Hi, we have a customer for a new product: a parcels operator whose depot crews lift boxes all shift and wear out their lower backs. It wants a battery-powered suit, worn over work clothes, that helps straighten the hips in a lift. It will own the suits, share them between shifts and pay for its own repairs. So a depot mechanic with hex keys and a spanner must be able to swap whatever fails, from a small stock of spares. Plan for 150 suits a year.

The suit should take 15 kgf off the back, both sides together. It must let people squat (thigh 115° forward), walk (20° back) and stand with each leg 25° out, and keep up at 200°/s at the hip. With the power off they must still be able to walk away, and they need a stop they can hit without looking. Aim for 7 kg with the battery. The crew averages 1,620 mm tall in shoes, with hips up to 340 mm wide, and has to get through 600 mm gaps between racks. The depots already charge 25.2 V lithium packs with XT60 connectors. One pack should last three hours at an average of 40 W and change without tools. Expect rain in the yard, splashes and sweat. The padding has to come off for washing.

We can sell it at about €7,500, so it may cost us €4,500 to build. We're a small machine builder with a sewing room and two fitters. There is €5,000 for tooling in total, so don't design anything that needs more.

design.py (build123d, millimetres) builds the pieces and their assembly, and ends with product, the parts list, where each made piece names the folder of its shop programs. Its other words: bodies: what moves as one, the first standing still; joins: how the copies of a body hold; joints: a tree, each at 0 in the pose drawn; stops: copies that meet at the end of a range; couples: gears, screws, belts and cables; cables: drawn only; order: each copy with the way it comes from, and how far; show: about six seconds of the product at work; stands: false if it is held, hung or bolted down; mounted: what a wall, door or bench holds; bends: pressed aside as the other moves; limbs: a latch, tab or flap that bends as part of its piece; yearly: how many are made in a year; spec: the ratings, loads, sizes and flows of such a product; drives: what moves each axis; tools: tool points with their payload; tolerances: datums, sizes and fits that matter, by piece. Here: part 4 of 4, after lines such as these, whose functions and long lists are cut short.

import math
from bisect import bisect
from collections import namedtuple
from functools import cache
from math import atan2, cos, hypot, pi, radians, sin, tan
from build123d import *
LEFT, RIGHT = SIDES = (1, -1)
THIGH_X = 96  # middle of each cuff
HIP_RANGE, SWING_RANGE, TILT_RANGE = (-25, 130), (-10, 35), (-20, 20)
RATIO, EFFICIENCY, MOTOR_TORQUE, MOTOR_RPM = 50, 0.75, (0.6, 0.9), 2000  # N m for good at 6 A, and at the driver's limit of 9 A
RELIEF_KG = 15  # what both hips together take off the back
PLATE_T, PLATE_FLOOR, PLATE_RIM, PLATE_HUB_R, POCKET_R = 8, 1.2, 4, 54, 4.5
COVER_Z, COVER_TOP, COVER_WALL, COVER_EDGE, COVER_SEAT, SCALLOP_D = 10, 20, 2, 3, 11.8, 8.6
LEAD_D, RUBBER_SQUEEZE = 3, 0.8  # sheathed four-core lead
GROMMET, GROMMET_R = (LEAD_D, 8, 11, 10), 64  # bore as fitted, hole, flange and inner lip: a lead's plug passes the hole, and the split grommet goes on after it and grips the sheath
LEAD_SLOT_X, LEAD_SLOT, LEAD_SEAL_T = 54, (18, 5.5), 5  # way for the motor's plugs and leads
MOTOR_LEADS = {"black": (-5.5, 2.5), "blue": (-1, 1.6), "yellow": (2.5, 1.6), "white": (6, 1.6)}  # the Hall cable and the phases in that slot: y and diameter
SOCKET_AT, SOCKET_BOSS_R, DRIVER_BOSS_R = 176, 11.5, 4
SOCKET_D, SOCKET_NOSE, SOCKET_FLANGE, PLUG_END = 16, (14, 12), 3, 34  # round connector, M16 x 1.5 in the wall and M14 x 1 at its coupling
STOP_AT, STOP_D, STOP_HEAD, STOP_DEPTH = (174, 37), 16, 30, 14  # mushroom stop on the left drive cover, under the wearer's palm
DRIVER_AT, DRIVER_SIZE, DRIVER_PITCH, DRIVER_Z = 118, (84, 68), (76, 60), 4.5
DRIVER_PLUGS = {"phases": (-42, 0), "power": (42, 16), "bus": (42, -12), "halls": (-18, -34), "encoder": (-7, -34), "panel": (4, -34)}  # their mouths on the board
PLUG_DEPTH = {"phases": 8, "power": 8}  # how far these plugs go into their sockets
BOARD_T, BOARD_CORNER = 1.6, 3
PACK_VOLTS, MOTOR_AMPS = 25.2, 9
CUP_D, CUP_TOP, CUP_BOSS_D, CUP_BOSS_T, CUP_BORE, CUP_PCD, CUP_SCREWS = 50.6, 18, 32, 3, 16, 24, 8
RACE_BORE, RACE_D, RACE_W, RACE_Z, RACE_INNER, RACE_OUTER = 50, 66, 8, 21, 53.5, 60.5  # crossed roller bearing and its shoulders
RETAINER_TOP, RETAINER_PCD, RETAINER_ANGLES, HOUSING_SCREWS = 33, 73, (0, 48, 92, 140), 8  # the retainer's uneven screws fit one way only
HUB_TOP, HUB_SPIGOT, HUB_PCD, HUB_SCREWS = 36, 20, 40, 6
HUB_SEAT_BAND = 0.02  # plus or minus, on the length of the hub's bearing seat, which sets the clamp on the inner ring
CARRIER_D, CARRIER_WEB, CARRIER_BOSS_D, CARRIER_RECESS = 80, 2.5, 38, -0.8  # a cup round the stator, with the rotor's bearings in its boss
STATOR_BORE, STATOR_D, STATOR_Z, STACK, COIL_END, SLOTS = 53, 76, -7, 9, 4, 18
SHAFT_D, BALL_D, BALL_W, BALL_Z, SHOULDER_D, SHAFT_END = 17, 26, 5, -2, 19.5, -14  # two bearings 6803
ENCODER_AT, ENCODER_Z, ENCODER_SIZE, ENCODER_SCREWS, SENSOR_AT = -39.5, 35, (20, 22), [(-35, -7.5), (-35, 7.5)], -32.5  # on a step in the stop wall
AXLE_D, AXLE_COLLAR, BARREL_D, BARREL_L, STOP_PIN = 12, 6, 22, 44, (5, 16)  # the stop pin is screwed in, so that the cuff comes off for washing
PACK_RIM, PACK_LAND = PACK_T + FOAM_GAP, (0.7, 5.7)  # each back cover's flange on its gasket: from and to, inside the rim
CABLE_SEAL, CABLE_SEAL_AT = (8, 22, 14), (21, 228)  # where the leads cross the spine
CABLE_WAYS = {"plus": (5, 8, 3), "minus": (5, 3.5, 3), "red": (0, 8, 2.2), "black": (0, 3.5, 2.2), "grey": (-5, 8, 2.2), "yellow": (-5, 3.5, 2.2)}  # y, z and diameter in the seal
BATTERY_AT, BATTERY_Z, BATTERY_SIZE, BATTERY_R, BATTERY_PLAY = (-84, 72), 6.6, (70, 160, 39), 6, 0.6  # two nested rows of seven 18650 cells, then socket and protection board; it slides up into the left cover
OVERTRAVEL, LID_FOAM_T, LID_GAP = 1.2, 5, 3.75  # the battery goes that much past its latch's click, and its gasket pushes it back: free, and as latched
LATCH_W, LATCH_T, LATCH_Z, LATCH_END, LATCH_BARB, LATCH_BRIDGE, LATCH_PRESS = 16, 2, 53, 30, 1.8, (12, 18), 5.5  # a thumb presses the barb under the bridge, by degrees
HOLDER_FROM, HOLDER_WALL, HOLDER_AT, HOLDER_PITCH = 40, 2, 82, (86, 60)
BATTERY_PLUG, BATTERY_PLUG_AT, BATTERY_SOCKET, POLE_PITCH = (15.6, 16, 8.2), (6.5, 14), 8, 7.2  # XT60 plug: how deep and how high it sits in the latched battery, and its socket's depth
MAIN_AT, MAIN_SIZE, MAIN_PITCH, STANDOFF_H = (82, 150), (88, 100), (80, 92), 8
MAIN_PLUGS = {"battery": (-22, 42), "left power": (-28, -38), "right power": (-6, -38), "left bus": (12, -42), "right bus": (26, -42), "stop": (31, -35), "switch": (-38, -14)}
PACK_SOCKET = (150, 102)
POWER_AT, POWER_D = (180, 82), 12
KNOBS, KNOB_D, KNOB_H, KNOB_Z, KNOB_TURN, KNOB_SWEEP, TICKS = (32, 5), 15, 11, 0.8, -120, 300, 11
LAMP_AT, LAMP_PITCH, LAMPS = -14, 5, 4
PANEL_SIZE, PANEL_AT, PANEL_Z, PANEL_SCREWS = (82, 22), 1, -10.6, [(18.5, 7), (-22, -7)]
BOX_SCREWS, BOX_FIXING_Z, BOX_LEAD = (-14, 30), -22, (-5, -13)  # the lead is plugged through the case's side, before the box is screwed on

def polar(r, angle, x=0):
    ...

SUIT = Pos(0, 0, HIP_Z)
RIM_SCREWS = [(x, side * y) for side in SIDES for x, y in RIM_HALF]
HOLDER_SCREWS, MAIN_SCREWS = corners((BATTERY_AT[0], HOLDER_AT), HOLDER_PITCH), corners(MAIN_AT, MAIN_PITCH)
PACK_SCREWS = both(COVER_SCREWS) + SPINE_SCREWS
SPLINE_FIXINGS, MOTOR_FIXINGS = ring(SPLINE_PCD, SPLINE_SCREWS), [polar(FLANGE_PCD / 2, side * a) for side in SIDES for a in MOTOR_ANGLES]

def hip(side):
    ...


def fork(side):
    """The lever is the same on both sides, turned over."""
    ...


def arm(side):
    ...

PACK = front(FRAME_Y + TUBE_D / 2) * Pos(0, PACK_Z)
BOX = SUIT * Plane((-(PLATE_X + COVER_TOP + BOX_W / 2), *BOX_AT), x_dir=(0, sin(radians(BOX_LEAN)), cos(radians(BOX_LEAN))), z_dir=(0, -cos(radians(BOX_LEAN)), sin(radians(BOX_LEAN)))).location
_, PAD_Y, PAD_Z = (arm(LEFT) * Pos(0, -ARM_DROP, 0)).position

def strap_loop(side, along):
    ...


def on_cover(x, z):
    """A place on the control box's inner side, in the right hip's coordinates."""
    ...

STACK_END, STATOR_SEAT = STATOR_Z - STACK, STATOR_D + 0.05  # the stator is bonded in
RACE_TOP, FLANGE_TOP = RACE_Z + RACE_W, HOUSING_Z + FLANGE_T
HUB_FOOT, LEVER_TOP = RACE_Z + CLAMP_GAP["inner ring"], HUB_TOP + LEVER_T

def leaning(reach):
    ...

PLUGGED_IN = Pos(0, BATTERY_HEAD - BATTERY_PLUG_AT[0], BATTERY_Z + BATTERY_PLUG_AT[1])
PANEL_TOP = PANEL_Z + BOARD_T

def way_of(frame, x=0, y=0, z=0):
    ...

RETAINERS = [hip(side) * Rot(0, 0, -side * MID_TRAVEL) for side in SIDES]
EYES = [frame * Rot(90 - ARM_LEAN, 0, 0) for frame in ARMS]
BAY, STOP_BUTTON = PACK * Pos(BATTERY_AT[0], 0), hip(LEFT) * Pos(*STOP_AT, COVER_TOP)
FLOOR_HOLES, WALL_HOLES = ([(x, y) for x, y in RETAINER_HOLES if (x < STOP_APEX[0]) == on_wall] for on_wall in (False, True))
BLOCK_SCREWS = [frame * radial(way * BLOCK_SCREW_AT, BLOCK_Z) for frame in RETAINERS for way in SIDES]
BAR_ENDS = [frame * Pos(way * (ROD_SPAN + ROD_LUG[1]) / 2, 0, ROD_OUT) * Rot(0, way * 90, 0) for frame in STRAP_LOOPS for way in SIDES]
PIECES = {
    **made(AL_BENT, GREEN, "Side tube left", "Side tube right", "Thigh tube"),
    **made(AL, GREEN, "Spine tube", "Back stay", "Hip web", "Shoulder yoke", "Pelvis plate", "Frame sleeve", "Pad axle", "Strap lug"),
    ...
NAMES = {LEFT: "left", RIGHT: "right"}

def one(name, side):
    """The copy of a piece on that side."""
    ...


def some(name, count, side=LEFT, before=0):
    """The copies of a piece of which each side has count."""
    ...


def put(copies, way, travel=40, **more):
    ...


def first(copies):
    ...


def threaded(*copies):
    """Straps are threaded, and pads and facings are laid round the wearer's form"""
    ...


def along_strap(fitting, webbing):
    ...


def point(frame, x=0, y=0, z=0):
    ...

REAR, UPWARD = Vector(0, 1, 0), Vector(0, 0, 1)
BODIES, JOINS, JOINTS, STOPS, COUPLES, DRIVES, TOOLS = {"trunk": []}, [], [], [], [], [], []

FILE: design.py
for side, word in NAMES.items():
    n, many, forward = lambda name: one(name, side), lambda name, count, before=0: some(name, count, side, before), (-1, 0, 0)
    rotor, lever, swinging, cuff = (f"{word} {part}" for part in ("rotor", "lever", "thigh arm", "cuff"))
    BODIES[rotor] = [*map(n, ("Rotor", "Rotor bell", "Rotor shaft", "Wave generator")), *many("Rotor bearing inner ring", 2), *many("Bell screw", 3), *many("Wave screw", 4)]
    BODIES[lever] = [*map(n, ("Output hub", "Encoder magnet", "Flexspline", "Inner retainer", "Output bearing inner ring", "Output lever", "Lever dowel", "Dome", "Dome screw")),
                     *many("Cup screw", CUP_SCREWS), *many("Lever screw", HUB_SCREWS), *many("Swing bush", 2)]
    BODIES[swinging] = [*map(n, ("Thigh tube", "Arm eye", "Eye pin", "Swing pin", "Pin screw", "Pad axle", "Stop pin", "Axle washer", "Axle screw"))]
    BODIES[cuff] = [*map(n, ("Thigh shell", "Cuff pad", "Cuff band", "Cuff strap")), *many("Wide buckle", 1, 2)]
    JOINTS += [
        {"name": f"{word} hip", "type": "hinge", "on": "trunk", "moves": lever, "at": point(hip(side), z=RACE_Z + RACE_W / 2), "axis": forward, "range": HIP_RANGE},
        {"name": f"{word} motor", "type": "hinge", "on": "trunk", "moves": rotor, "at": point(hip(side), z=BALL_Z - BALL_W), "axis": forward},
        {"name": f"{word} side swing", "type": "hinge", "on": lever, "moves": swinging, "at": point(arm(side)), "axis": list(way_of(arm(side), x=-1)), "range": SWING_RANGE, "holds_by": "posed"},
        {"name": f"{word} pad tilt", "type": "hinge", "on": swinging, "moves": cuff, "at": [side * THIGH_X, PAD_Y, PAD_Z], "axis": forward, "range": TILT_RANGE, "holds_by": "posed"},
    ]
    STOPS += [{"joint": f"{word} side swing", "at": end, "between": [n("Arm eye"), n("Output lever")]} for end in SWING_RANGE]
    STOPS += [{"joint": f"{word} pad tilt", "at": end, "between": [n("Thigh shell"), n("Stop pin")]} for end in TILT_RANGE]
    COUPLES.append({"follows": f"{word} motor", "drive": f"{word} hip", "ratio": -RATIO, "between": [n("Wave generator"), n("Flexspline")], "unit": True})
    rated, peak = (math.floor(torque * RATIO * EFFICIENCY) for torque in MOTOR_TORQUE)
    DRIVES.append({"joint": f"{word} hip", "by": [n("Stator"), n("Rotor")], "rated": rated, "peak": peak, "speed": 6 * MOTOR_RPM / RATIO, "brake": False})
    TOOLS.append({"on": n("Thigh shell"), "at": [side * THIGH_X, PAD_Y - BARREL_D / 2, PAD_Z], "payload_kg": RELIEF_KG / 2})  # the wearer's hands hold the load; each hip's share of the relief hangs on its cuff
    # TIG fillets and butts, powder coated as one
    JOINS += [[n(name), n("Side tube"), "weld"] for name in ("Spine tube", "Back stay", "Hip web")] + [[copy, n("Side tube"), "weld"] for copy in (*many("Strap lug", 4), "Frame sleeve-1")]
    JOINS += [["Shoulder yoke-1", n(name), "weld"] for name in ("Side tube", "Spine tube")] + [["Pelvis plate-1", n("Side tube"), "weld"], [n("Pad axle"), n("Thigh tube"), "weld"]]
    JOINS += [[n("Stator"), n("Stator carrier"), "glue"], [n("Rotor"), n("Rotor bell"), "glue"], [n("Arm eye"), n("Thigh tube"), "glue"],
              *([*copies, "glue"] for copies in zip(many("Stop buffer", 2), many("Stop block", 2))),
              [n("Lead seal"), n("Hip plate"), "press"], [n("Lever dowel"), n("Output hub"), "press"], [n("Housing dowel"), n("Bearing housing"), "press"], [n("Eye pin"), n("Arm eye"), "press"], *([bush, n("Output lever"), "press"] for bush in many("Swing bush", 2))]
    JOINS += [[n("Encoder magnet"), n("Output hub"), "glue"]]  # neutral-cure silicone, run into the gap once the ring is seated
    JOINS += [[n("Thermal pad"), n("Hip plate"), "glue"]]  # it clings by its own tack, and the board squeezes it
    JOINS += [[n("Cuff strap"), n("Thigh shell"), "tie"]]  # the strap's loop runs round the shell, through its saddle
    # these three have sewn eyes, on bars that unscrew and on the yoke's slit slots, so that a spare needs no sewing; the rest of the harness unthreads from them for washing
    JOINS += [[n("Yoke strap"), "Shoulder yoke-1", "tie"], *([n(name), bar, "tie"] for name, bar in zip(("Waist anchor", "Rib strap"), many("Strap bar", 2)))]
    # each of these slides round its lock's bar when the lip is lifted, and is nipped under the lip by its own pull
    rib_lock, cuff_buckle = *many("Narrow adjuster", 1, 2), *many("Wide buckle", 1, 2)
    JOINS += [[n(name), lock, "tie"] for name, lock in (("Shoulder strap", n("Narrow adjuster")), ("Rib strap", rib_lock), ("Waist anchor", n("Wide adjuster")), ("Waist strap", "Wide buckle-2"), ("Leg strap", n("Narrow buckle")), ("Cuff strap", cuff_buckle))]
    JOINS += [[n(pad), n(facing), "glue"] for pad, facing in (("Shoulder pad", "Shoulder sleeve"), ("Shoulder pad", "Shoulder mesh"), ("Rib pad", "Rib mesh"), ("Cuff pad", "Cuff band"))]  # foam, laminated to its facing
    JOINS += [[n("Spine tube"), "Back pad-1", "glue"], [n("Hip pad"), n("Motor cap"), "glue"]]  # self-adhesive hook-and-loop tape
    JOINS += [[n("Shoulder sleeve"), "Back pad-1", "glue"]]  # sewn to the back pad's cloth face
    # the pull runs from webbing to webbing through box stitches; the pads only ride on it
    JOINS += [[n(a), n(b), "sew"] for a, b in (
        ("Yoke strap", "Narrow adjuster"), ("Shoulder strap", "Chest strap"), ("Shoulder strap", "Rib webbing"), ("Rib webbing", "Rib tab"), ("Waist strap", "Waist tab"), ("Waist tab", "Wide adjuster"),
        ("Waist strap", "Groin tab"), ("Groin tab", "Narrow buckle"), ("Shoulder strap", "Shoulder sleeve"), ("Shoulder strap", "Shoulder mesh"), ("Shoulder mesh", "Chest strap"), ("Rib mesh", "Chest strap"),
        ("Rib mesh", "Rib webbing"), ("Cuff band", "Cuff strap"))]
    JOINS += [[n("Rib tab"), rib_lock, "sew"], [n("Chest strap"), "Wide buckle-1", "sew"], [n("Waist strap"), "Waist mesh-1", "sew"], [n("Waist strap"), "Seat sling-1", "sew"], [n("Leg strap"), "Seat sling-1", "sew"]]
JOINS += [["Side tube left-1", "Side tube right-1", "weld"], ["Waist pad-1", "Waist mesh-1", "glue"], ["Seat sling-1", "Pelvis pad-1", "glue"]]
JOINS += [["Pelvis plate-1", "Pelvis pad-1", "glue"]]  # self-adhesive hook-and-loop tape; the assist presses the plate onto it
JOINS += [["Battery cap-1", "Battery-1", "glue"], ["Battery gasket-1", "Battery cap-1", "glue"]]
# the battery is changed by hand, and charged off the suit
BODIES["battery"] = ["Battery-1", "Battery cap-1", "Battery gasket-1"]
JOINTS.append({"name": "battery", "type": "slide", "on": "trunk", "moves": "battery", "at": point(BAY, 0, HOLDER_AT, BATTERY_Z + BATTERY_SIZE[2] / 2), "axis": [0, 0, -1], "range": [-OVERTRAVEL, BATTERY_SIZE[1]],
               "comes_out": True, "after": {"battery latch": LATCH_PRESS}, "holds_by": ["battery latch", "Back cover left-1"]})
STOPS.append({"joint": "battery", "at": -OVERTRAVEL, "between": ["Battery-1", "Battery holder-1"]})
BENDS = [["Battery gasket-1", "Back cover left-1"]]  # the collar squeezes it further through the overtravel
LIMBS = [{"name": "battery latch", "of": "Battery cap-1", "box": [[-LATCH_W, 1 - LID_GAP, LATCH_Z - 0.5], [LATCH_W, LATCH_END + 1, LATCH_Z + LATCH_T + LATCH_BARB + 1]],
          "at": point(BAY, 0, 1 - LID_GAP, LATCH_Z + LATCH_T / 2), "axis": list(way_of(BAY, x=-1)), "range": [0, LATCH_PRESS]}]
CLINCH_NUTS, COVER_FIXINGS, STANDOFFS = some("Clinch nut", len(PACK_SCREWS + HOLDER_SCREWS)), some("Cover screw", len(PACK_SCREWS + HOLDER_SCREWS)), some("Standoff", 4)
JOINS += [[copy, "Back plate-1", "press"] for copy in CLINCH_NUTS + STANDOFFS]
JOINS += [[copy, "Panel board-1", "solder"] for copy in (*some("Selector body", 2), *some("Charge lamp", LAMPS), "Start key-1")]
for k, (x, word) in enumerate(zip(KNOBS, ("mode knob", "strength knob")), 1):
    BODIES[word] = [f"Selector spindle-{k}", f"Knob-{k}", f"Knob insert-{k}", f"Knob screw-{k}"]
    JOINS.append([f"Knob insert-{k}", f"Knob-{k}", "press"])  # a knurled insert, set with heat
    JOINTS.append({"name": word, "type": "hinge", "on": "trunk", "moves": word, "at": point(BOX, x, 0, PANEL_TOP + 4), "axis": list(way_of(BOX, z=1)),
                   "range": [way * KNOB_SWEEP / 2 - KNOB_TURN for way in (-1, 1)], "holds_by": [f"Selector body-{k}", f"Selector spindle-{k}"]})


def frame_half(side):
    n, out = lambda name: one(name, side), Vector(side, 0, 0)
    return {"group": f"{NAMES[side]} frame half", "steps": [
        first(n("Side tube")), put(n("Spine tube"), -out, 50), put(n("Back stay"), REAR), put(n("Hip web"), out),
        put(some("Strap lug", 4, side), way_of(strap_loop(side, 0), z=1))]}


def control_box():
    face = way_of(BOX, z=1)
    return [{"group": "panel", "steps": [
        first("Panel board-1"), *(put([f"Selector body-{k}", f"Selector spindle-{k}"], face) for k in (1, 2)), put([*some("Charge lamp", LAMPS), "Start key-1"], face)]},
        {"group": "control box", "steps": [first("Control case-1"), put("@panel", face), put("Control face-1", face), put(some("Panel screw", 2), -face), put(some("Knob", 2), face),
                                           *(put(some(name, 2), way_of(BOX * Rot(0, 0, KNOB_TURN), x=-1), 10) for name in ("Knob insert", "Knob screw"))]},
        put("@control box", (-1, 0, 0)), put(some("Box screw", 2), (-1, 0, 0))]


def hip_unit(side):
    n, many, word, out = lambda name: one(name, side), lambda name, count: some(name, count, side), NAMES[side], Vector(side, 0, 0)
    return [
        {"group": f"{word} bell", "steps": [first(n("Rotor bell")), put(n("Rotor"), out)]},
        {"group": f"{word} motor", "steps": [
            first(n("Stator carrier")), *(put(list(rings), -out) for rings in zip(many("Rotor bearing inner ring", 2), many("Rotor bearing outer ring", 2))), put(n("Bearing cap"), -out), put(many("Bearing screw", 4), -out),
            put(n("Stator"), -out), put(n("Rotor shaft"), out), put(f"@{word} bell", -out), put(many("Bell screw", 3), -out), put(n("Wave generator"), out), put(many("Wave screw", 4), out)]},
        {"group": f"{word} output", "steps": [
            first(n("Bearing housing")), put(n("Housing dowel"), -out), put([n("Output bearing outer ring"), n("Output bearing inner ring")], out), put(n("Outer retainer"), out),
            put(many("Retainer screw", len(FLOOR_HOLES)) + many("Stop screw", len(WALL_HOLES)), out), put(n("Output hub"), out), put(n("Encoder magnet"), out), put(n("Lever dowel"), out),
            put(n("Inner retainer"), -out), put(n("Flexspline"), -out), put(many("Cup screw", CUP_SCREWS), -out), put(n("Housing seal"), out)]},
        *({"group": stop.lower(), "steps": [first(stop), put(buffer, out, 15)]} for stop, buffer in zip(many("Stop block", 2), many("Stop buffer", 2))),
        {"group": f"{word} cover", "steps": [first(n("Drive cover")), *([put(["Stop switch-1", "Stop button-1"], out), put("Stop nut-1", -out)] if side == LEFT else [put("Lead grommet-3", out, 10)]), put(n("Lead grommet"), out, 10)]},
        # flexspline and circular spline are meshed first; the wave generator goes in last, on its motor, and is turned as it enters
        {"group": f"{word} hip unit", "steps": [
            first(n("Hip plate")), put(n("Circular spline"), out), put(many("Spline screw", len(SPLINE_FIXINGS)), -out), put(f"@{word} output", out, 60), put(many("Housing screw", HOUSING_SCREWS), out),
            put(f"@{word} motor", -out), put(many("Motor screw", len(MOTOR_FIXINGS)), -out), put(n("Lead seal"), out, 15),
            put(n("Cap gasket"), -out), put(n("Motor cap"), -out), put(many("Cap screw", 3), out), put(n("Hip pad"), -out),
            put(n("Hip socket"), -out), put(n("Thermal pad"), out), put(n("Driver board"), out), put(many("Board screw", 4), out), put(n("Cover gasket"), out),
            put(f"@{word} cover", out, 60), put(many("Rim screw", len(RIM_SCREWS)), out),  # its leads are plugged to the driver before it is closed
            *(put(f"@{stop.lower()}", out, 20) for stop in many("Stop block", 2)),
            *(put(screw, way_of(frame, z=1), 15) for screw, frame in zip(many("Block screw", 2), BLOCK_SCREWS[2 * (side == RIGHT):])),
            put(n("Encoder board"), out), put(many("Encoder screw", 2), out)]},
        put(f"@{word} hip unit", out, 80), put(many("Frame washer", 4), -out), put(many("Frame screw", 4), -out, 80), put(n("Cable plug"), -out, 80), put(some("Cable plug", 1, side, 2), -REAR, 15)]

def thigh_arm(side):
    n, many, word, out = lambda name: one(name, side), lambda name, count: some(name, count, side), NAMES[side], Vector(side, 0, 0)
    along, down, shank, inward = way_of(fork(side), x=1), way_of(fork(side), y=-1), way_of(arm(side), *leaning(1)), way_of(EYES[side == RIGHT], y=-1)
    return [
        {"group": f"{word} cuff", "steps": [first(n("Thigh shell")), *threaded(n("Cuff strap"), n("Cuff band"), n("Cuff pad")), along_strap(*some("Wide buckle", 1, side, 2), n("Cuff strap"))]},
        {"group": f"{word} arm", "steps": [first(n("Thigh tube")), put(n("Pad axle"), -out), put(n("Arm eye"), -shank, 50), put(n("Eye pin"), inward, 20)]},
        {"group": f"{word} leg", "steps": [
            first(n("Output lever")), *({"put": [bush], "path": [list(along * way * 8.3), list(down * 30)]} for bush, way in zip(many("Swing bush", 2), SIDES)),
            put(f"@{word} arm", down), put(n("Swing pin"), along, 50), put(n("Pin screw"), inward, 15),
            put(f"@{word} cuff", -out, 50), put(n("Stop pin"), REAR), put(n("Axle washer"), -out, 20), put(n("Axle screw"), -out, 20)]},
        put(f"@{word} leg", out, 20), put(many("Lever screw", HUB_SCREWS), out), put(n("Dome"), out), put(n("Dome screw"), out)]


def anchors(side):
    n = lambda name: one(name, side)
    return [put(some("Strap bar", 2, side), way_of(strap_loop(side, 0), z=1)),  # each bar goes in through its strap's eye
            *(put(screw, way_of(frame, z=1), 20) for screw, frame in zip(some("Bar screw", 4, side), BAR_ENDS[4 * (side == RIGHT):])),
            *threaded(*map(n, ("Yoke strap", "Rib strap", "Waist anchor"))), along_strap(n("Narrow adjuster"), n("Yoke strap"))]


def harness(side):
    n = lambda name: one(name, side)
    return [along_strap(n("Wide adjuster"), n("Waist anchor")), along_strap(*some("Narrow adjuster", 1, side, 2), n("Rib strap")),
            *threaded(*map(n, ("Waist tab", "Shoulder pad", "Shoulder sleeve", "Shoulder mesh", "Rib pad", "Rib mesh", "Rib webbing", "Rib tab", "Chest strap", "Shoulder strap", "Groin tab"))),
            along_strap(n("Narrow buckle"), n("Groin tab")), *threaded(n("Leg strap"))]


ORDER = [  # each screw into metal goes in with medium thread locker, but the bar screws with a low-strength one, so that the round bar doesn't turn with them
    frame_half(LEFT), frame_half(RIGHT),
    {"group": "frame", "steps": [first("@left frame half"), put("Frame sleeve-1", (-1, 0, 0), 60), put("@right frame half", (-1, 0, 0), 60), put(["Shoulder yoke-1", "Pelvis plate-1"], -REAR)]},
    first("@frame"), *anchors(LEFT), *anchors(RIGHT),
    {"group": "dock", "steps": [first("Battery holder-1"), put("Battery plug-1", UPWARD, 20), put(some("Dock screw", 2), UPWARD)]},
    {"group": "pack", "steps": [
        first("Back plate-1"), put(CLINCH_NUTS + STANDOFFS, -REAR), put(some("Pack socket", 2), -REAR), put(["Power switch-1", "Power button-1"], -REAR), put([*some("Lock nut", 2), "Switch nut-1"], REAR)]},
    put("@pack", REAR), put(some("Plate washer", 4), REAR), put(some("Plate screw", 4), REAR), put("Main board-1", REAR), put(some("Board screw", 4, before=8), REAR),
    put("@dock", REAR, 60), put(COVER_FIXINGS[len(PACK_SCREWS):], REAR), put(some("Pack gasket", 2), REAR), put(some("Cable seal", 2), REAR),
    put("Spine cover-1", REAR, 60), put(["Back cover left-1", "Back cover right-1"], REAR, 70), put(COVER_FIXINGS[:len(PACK_SCREWS)], REAR, 70),
    *hip_unit(LEFT), *hip_unit(RIGHT), *thigh_arm(LEFT), *thigh_arm(RIGHT), *control_box(),
    put(["Back pad-1", "Pelvis pad-1"], -REAR), *threaded("Seat sling-1", "Waist strap left-1", "Waist strap right-1", "Waist mesh-1", "Waist pad-1"), *harness(LEFT), *harness(RIGHT), along_strap("Wide buckle-1", "Chest strap-1"), along_strap("Wide buckle-2", "Waist strap left-1"),
    {"group": "battery", "steps": [first("Battery-1"), put("Battery cap-1", -UPWARD), put("Battery gasket-1", UPWARD, BATTERY_SIZE[1] + 6)]}, put("@battery", -UPWARD, BATTERY_SIZE[1] + 6),
]


def cable(d, colour, *ways):
    """A lead on the trunk through (frame, place, direction), each in that frame's coordinates."""
    return {"d": d, "finish": f"{colour} rubber", "through": [["trunk", point(frame, *place), list(way_of(frame, *way))] for frame, place, way in ways]}


def cores(d, colours, *ways):
    """Leads that run side by side along one way."""
    sideways = [UPWARD.cross(Vector(way)) for _, _, way in ways]
    for k, side in enumerate(sideways):  # where the way is upright, they lie as they did before
        sideways[k] = side.normalized() if side.length else sideways[k - 1] if k else sideways[1].normalized()
    return [cable(d, colour, *((frame, Vector(place) + side * d * (k - (len(colours) - 1) / 2), way) for (frame, place, way), side in zip(ways, sideways))) for k, colour in enumerate(colours)]


def into_main(plug, dy=0, height=10):
    """Down into an upright socket of the main board."""
    x, y, z = MAIN_AT[0] + MAIN_PLUGS[plug][0], MAIN_AT[1] + MAIN_PLUGS[plug][1] + dy, STANDOFF_H + BOARD_T + height
    return [(PACK, (x, y, z + 6), DOWNWARD), (PACK, (x, y, z), DOWNWARD)]


def at_driver(side, plug, way, dy=0):
    x, y = DRIVER_PLUGS[plug]
    return hip(side), (DRIVER_AT + x - math.copysign(PLUG_DEPTH.get(plug, 0), x), y + dy, DRIVER_Z + BOARD_T + 2.5), way


def over_spine(lead):
    """Through both cable seals, from the left cover to the right."""
    y, z, _ = CABLE_WAYS[lead]
    return [(PACK, (way * (CABLE_SEAL_AT[0] + CABLE_SEAL[0]), CABLE_SEAL_AT[1] + y, PACK_RIM + z), FORTH) for way in (-1, 1)]


def hip_cables(side):
    word, case, wall, (x0, y0) = NAMES[side], hip(side), RETAINERS[side == RIGHT], (-side * PACK_SOCKET[0], PACK_SOCKET[1])
    cables = [cable(6.5, "black", (PACK, (x0, y0, PLATE_T), DOWNWARD), (PACK, (x0, y0, -PLUG_END), DOWNWARD), (SUIT, (side * (PACK_SOCKET[0] + 2), 123, 148), DOWNWARD),
                    (case, (SOCKET_AT, 0, -PLUG_END), UPWARD), (case, (SOCKET_AT, 0, PLATE_T), UPWARD))]
    leads = [("red", "power", 2.5, (1.5, 1.5)), ("black", "power", -2.5, (-1.5, 1.5)), ("grey", "bus", 0, (-1.5, -1.5))] + [("yellow", "stop", 0, (1.5, -1.5))] * (side == LEFT)
    for k, (colour, plug, pole, (u, v)) in enumerate(leads):
        socket = plug if plug == "stop" else f"{word} {plug}"
        x, y = (a + b for a, b in zip(MAIN_AT, MAIN_PLUGS[socket]))
        if side == LEFT:
            over = [(PACK, (x0 + 3 * k, y0 + 20, 26), (0, 1, 0)), (PACK, (-105, 212 - 3 * k, 18), (1, 0.6, -0.2)), *over_spine(colour), (PACK, (x - 8 * (k < 2) + 3 * k, 200, 38), (0, -1, 0)), (PACK, (x, y + pole + 12, 38), (0, -1, 0))]
        else:
            over = [(PACK, (x0 - 22 + u, y0 - 6 + 3 * k, 34), BACK), (PACK, (x + 14, y - 6 + pole, 38 - pole), (-1, 0.5, 0))]
        cables.append(cable(2.2, colour, (PACK, (x0 + u, y0 + v, PLATE_T), UPWARD), *over, *into_main(socket, pole)))
        if plug == "stop":  # a pair for each contact, with a service loop, so that the cover can lie beside the case while the switch is plugged
            ends = [(case, (SOCKET_AT + 6, 7, 15), (0.4, 1, 0)), (case, (STOP_AT[0] + 12, STOP_AT[1] + 2, 11), (0, 1, 0)), (case, (STOP_AT[0] - 12, 64, 11), (-1, 0.3, 0)), (case, (100, 68, 11), BACK),
                    (case, (87, 55, 11), (0, -1, 0)), (case, (100, 42, 11), FORTH), (case, (148, 42, 9), FORTH), (case, (STOP_AT[0] - STOP_D / 2 + 1, STOP_AT[1], COVER_TOP - STOP_DEPTH + 2), FORTH)]
        else:
            way, row = math.copysign(1, v), DRIVER_PLUGS[plug][1] + pole
            ends = [(case, (SOCKET_AT + 2 * u, row - way * 7, 15), (0, way, 0)), (case, (SOCKET_AT - 7 + 2 * u, row, 12), (-1, 0, -0.5)), at_driver(side, plug, BACK, pole)]
        cables += cores(*((1.6, [colour] * 2) if plug == "stop" else (2.2, [colour])), (case, (SOCKET_AT + u, v, PLATE_T - 1), UPWARD), *ends)
    # the motor's leads are gripped in the plate's slot, and run outside the carrier's cup to the far end of the coils
    for k, (colour, (y, d)) in enumerate(MOTOR_LEADS.items(), -2):
        to_slot = [at_driver(side, "phases", BACK, 3.5 * k), (case, (LEAD_SLOT_X + 8, y, 12.5), BACK)] if colour != "black" else [
            at_driver(side, "halls", (0, -1, 0)), (case, (89, -45, 10), BACK), (case, (74, -32, 11), (-0.2, 1, 0)), (case, (LEAD_SLOT_X + 10, y - 4, 14.5), (-1, 0.7, 0))]
        cables.append(cable(d, colour, *to_slot, (case, (LEAD_SLOT_X, y, LEAD_SEAL_T), DOWNWARD), (case, (LEAD_SLOT_X, y, -4), DOWNWARD),
                            (case, (CARRIER_D / 2 + 1, y, STACK_END - COIL_END / 2), BACK), (case, (STATOR_D / 2 - 5, y, STACK_END - COIL_END / 2), BACK)))
    # the left encoder's lead runs ahead of the housing and the right one's above it, with slack enough for the cover's lift
    slack = [(case, (*polar(69, a), 7), (*polar(1, a + 90), 0)) for a in (85, 135, 180, 225, 270)] if side == LEFT else [
        (case, (*polar(59, -85), 7), BACK), (case, (-6, -69, 7), (0, -1, 0)), (case, (5, -79, 7), FORTH)]
    cables.append(cable(LEAD_D, "black", (wall, (ENCODER_AT - ENCODER_SIZE[0] / 2, 0, ENCODER_Z - 2), BACK), (wall, (-GROMMET_R, 0, COVER_TOP + 2), DOWNWARD), (wall, (-GROMMET_R, 0, COVER_TOP - COVER_WALL), DOWNWARD),
                        *slack, (case, (50, -70, 7), FORTH), (case, (94, -57, 11), (1, 0.3, 0)), at_driver(side, "encoder", (0, 1, 0))))
    return cables


FORTH, BACK, DOWNWARD = (1, 0, 0), (-1, 0, 0), (0, 0, -1)
# Rails
#   pack       25.2 V, 18 A peak: battery, its XT60 dock, 2 x 2.5 mm2, 20 A fuse on the main board
#   hip, each  25.2 V, 9 A peak: two high-side transistors back to back on the main board, 2 x 1.5 mm2, XT30 plugs inside and an M16 connector at each end of the hip cable
#              one lets current out to the motor; the other lets it back to the pack, and is closed only while the suit assists and that hip is slower than 240 degrees a second
#              with it open, the driver's supply may rise to its 48 V clamp, so that a thigh swings free to 540 degrees a second: on, off or stopped
#   logic      25.2 V, 0.1 A: behind a 1 A fuse and the power switch, in each hip cable too; it stays on while the drives are cut, and each main and driver board steps it down to 3.3 V
#   gates      12 V, 20 mA: a regulator on each driver, fed by the hip's supply through a 24 V limiter
# Loads and inputs
#   motor, each    three-phase bridge on its driver, 3 x 0.75 mm2 through the seal in the plate's slot, MR30 plug; no brake and no clutch: unpowered, the wearer turns the reducer backwards, and feels its drag
#                  the driver brakes with 5 A at most, because friction then adds to the reducer's load: 33 N m, and 35 with the rotor's inertia in a walk
#   halls, each    Hall sensors and the winding's thermistor, a six-core cable through the same seal; the driver lowers the current before the plate passes 43 C
#   encoder, each  the hip's absolute angle, I2C of its driver, a four-core cable gripped by a grommet in the drive cover; the driver brakes before either end of the range
#   drivers        CAN from the main board, a shielded pair in each hip cable; with the logic's supply it ends in the driver's only five-way plug
#   control box    I2C of the right driver, a four-core cable gripped by a grommet in the drive cover, a plug at each end
#   motion sensor  on the main board
#   stop button    two contacts, each on its own pair in the left hip cable, with a service loop and a plug at the switch. One contact carries the gate current of all four hip transistors;
#                  the other clears a latch on the main board, which only a new start sets again. The controller reads the button through a buffer, and can hold neither
CABLES = [
    *hip_cables(LEFT), *hip_cables(RIGHT),
    *(cable(3, colour, *((BAY * PLUGGED_IN, (-way * POLE_PITCH / 2, y, 0), (0, 1, 0)) for y in (0, BATTERY_PLUG[1] + 10)), (PACK, (-72 - 3 * way, 205, 14 - 3 * way), (0.4, 1, 0)), *over_spine(lead),
            (PACK, (58 + 2 * way, 212 + 2 * way, 36 - 2 * way), (0.3, -1, 0)), *into_main("battery", way * POLE_PITCH / 2 - 1)) for colour, lead, way in (("red", "plus", -1), ("black", "minus", 1))),
    *cores(1.4, ("red", "red"), (PACK, (*POWER_AT, 20), UPWARD), (PACK, (POWER_AT[0] - 10, POWER_AT[1], 29), BACK), (PACK, (110, 84, 42), (-1, 0.2, 0)), (PACK, (52, 122, 34), (-0.5, 1, 0)), *into_main("switch", height=6)),
    cable(LEAD_D, "black", at_driver(RIGHT, "panel", (0, -1, 0)), (hip(RIGHT), (135, -46, 10), FORTH), (hip(RIGHT), (156, -58, 10), (0, -1, 0)), (hip(RIGHT), (140, -71, 8), BACK),
          (hip(RIGHT), (*(a + b for a, b in zip(on_cover(*BOX_LEAD), (10, 2))), 7), (-1, -0.2, 0)), (hip(RIGHT), (*on_cover(*BOX_LEAD), COVER_TOP - 3), UPWARD), (BOX, (BOX_LEAD[0], -PANEL_SIZE[1] / 2, BOX_LEAD[1]), (0, 1, 0))),
]
product = {
    "name": "Hip-driven power assist suit",
    "yearly": 150,
    "pieces": PIECES, "bodies": BODIES, "joins": JOINS, "joints": JOINTS, "limbs": LIMBS, "bends": BENDS, "stops": STOPS, "couples": COUPLES, "drives": DRIVES, "tools": TOOLS, "cables": CABLES, "order": ORDER,
    "show": [
        {"move": {"strength knob": 150}, "seconds": 0.4},
        {"move": {"left hip": 30, "right hip": -18, "left pad tilt": -8, "right pad tilt": 8}, "seconds": 0.6},
        {"move": {"left hip": -18, "right hip": 30, "left pad tilt": 8, "right pad tilt": -8}, "seconds": 0.8},
        {"move": {"left hip": 0, "right hip": 0, "left side swing": 20, "right side swing": 20, "left pad tilt": 0, "right pad tilt": 0}, "seconds": 0.7},
        {"move": {"left hip": 100, "right hip": 100, "left pad tilt": -12, "right pad tilt": -12}, "seconds": 1.6},
        {"move": {"left hip": 0, "right hip": 0, "left pad tilt": 0, "right pad tilt": 0}, "seconds": 1.5},
        {"move": {"left side swing": 0, "right side swing": 0}, "seconds": 0.6}],
    "tolerances": {"Output hub": {"datums": [[(RACE_BORE + RACE_INNER) / 4, 0, RACE_TOP], [CUP_BORE / 2, 0, HUB_FOOT + 2]],  # shoulder and socket, turned with the bearing's seat
                                  "features": [{"at": [CUP_BOSS_D / 2, 0, HUB_FOOT], "place": HUB_SEAT_BAND}]}},
    "stands": False, "mounted": ["Back pad-1"],
    "spec": {"grams": 7000, "volts": PACK_VOLTS, "watts": 40, "run_hours": 3},
}
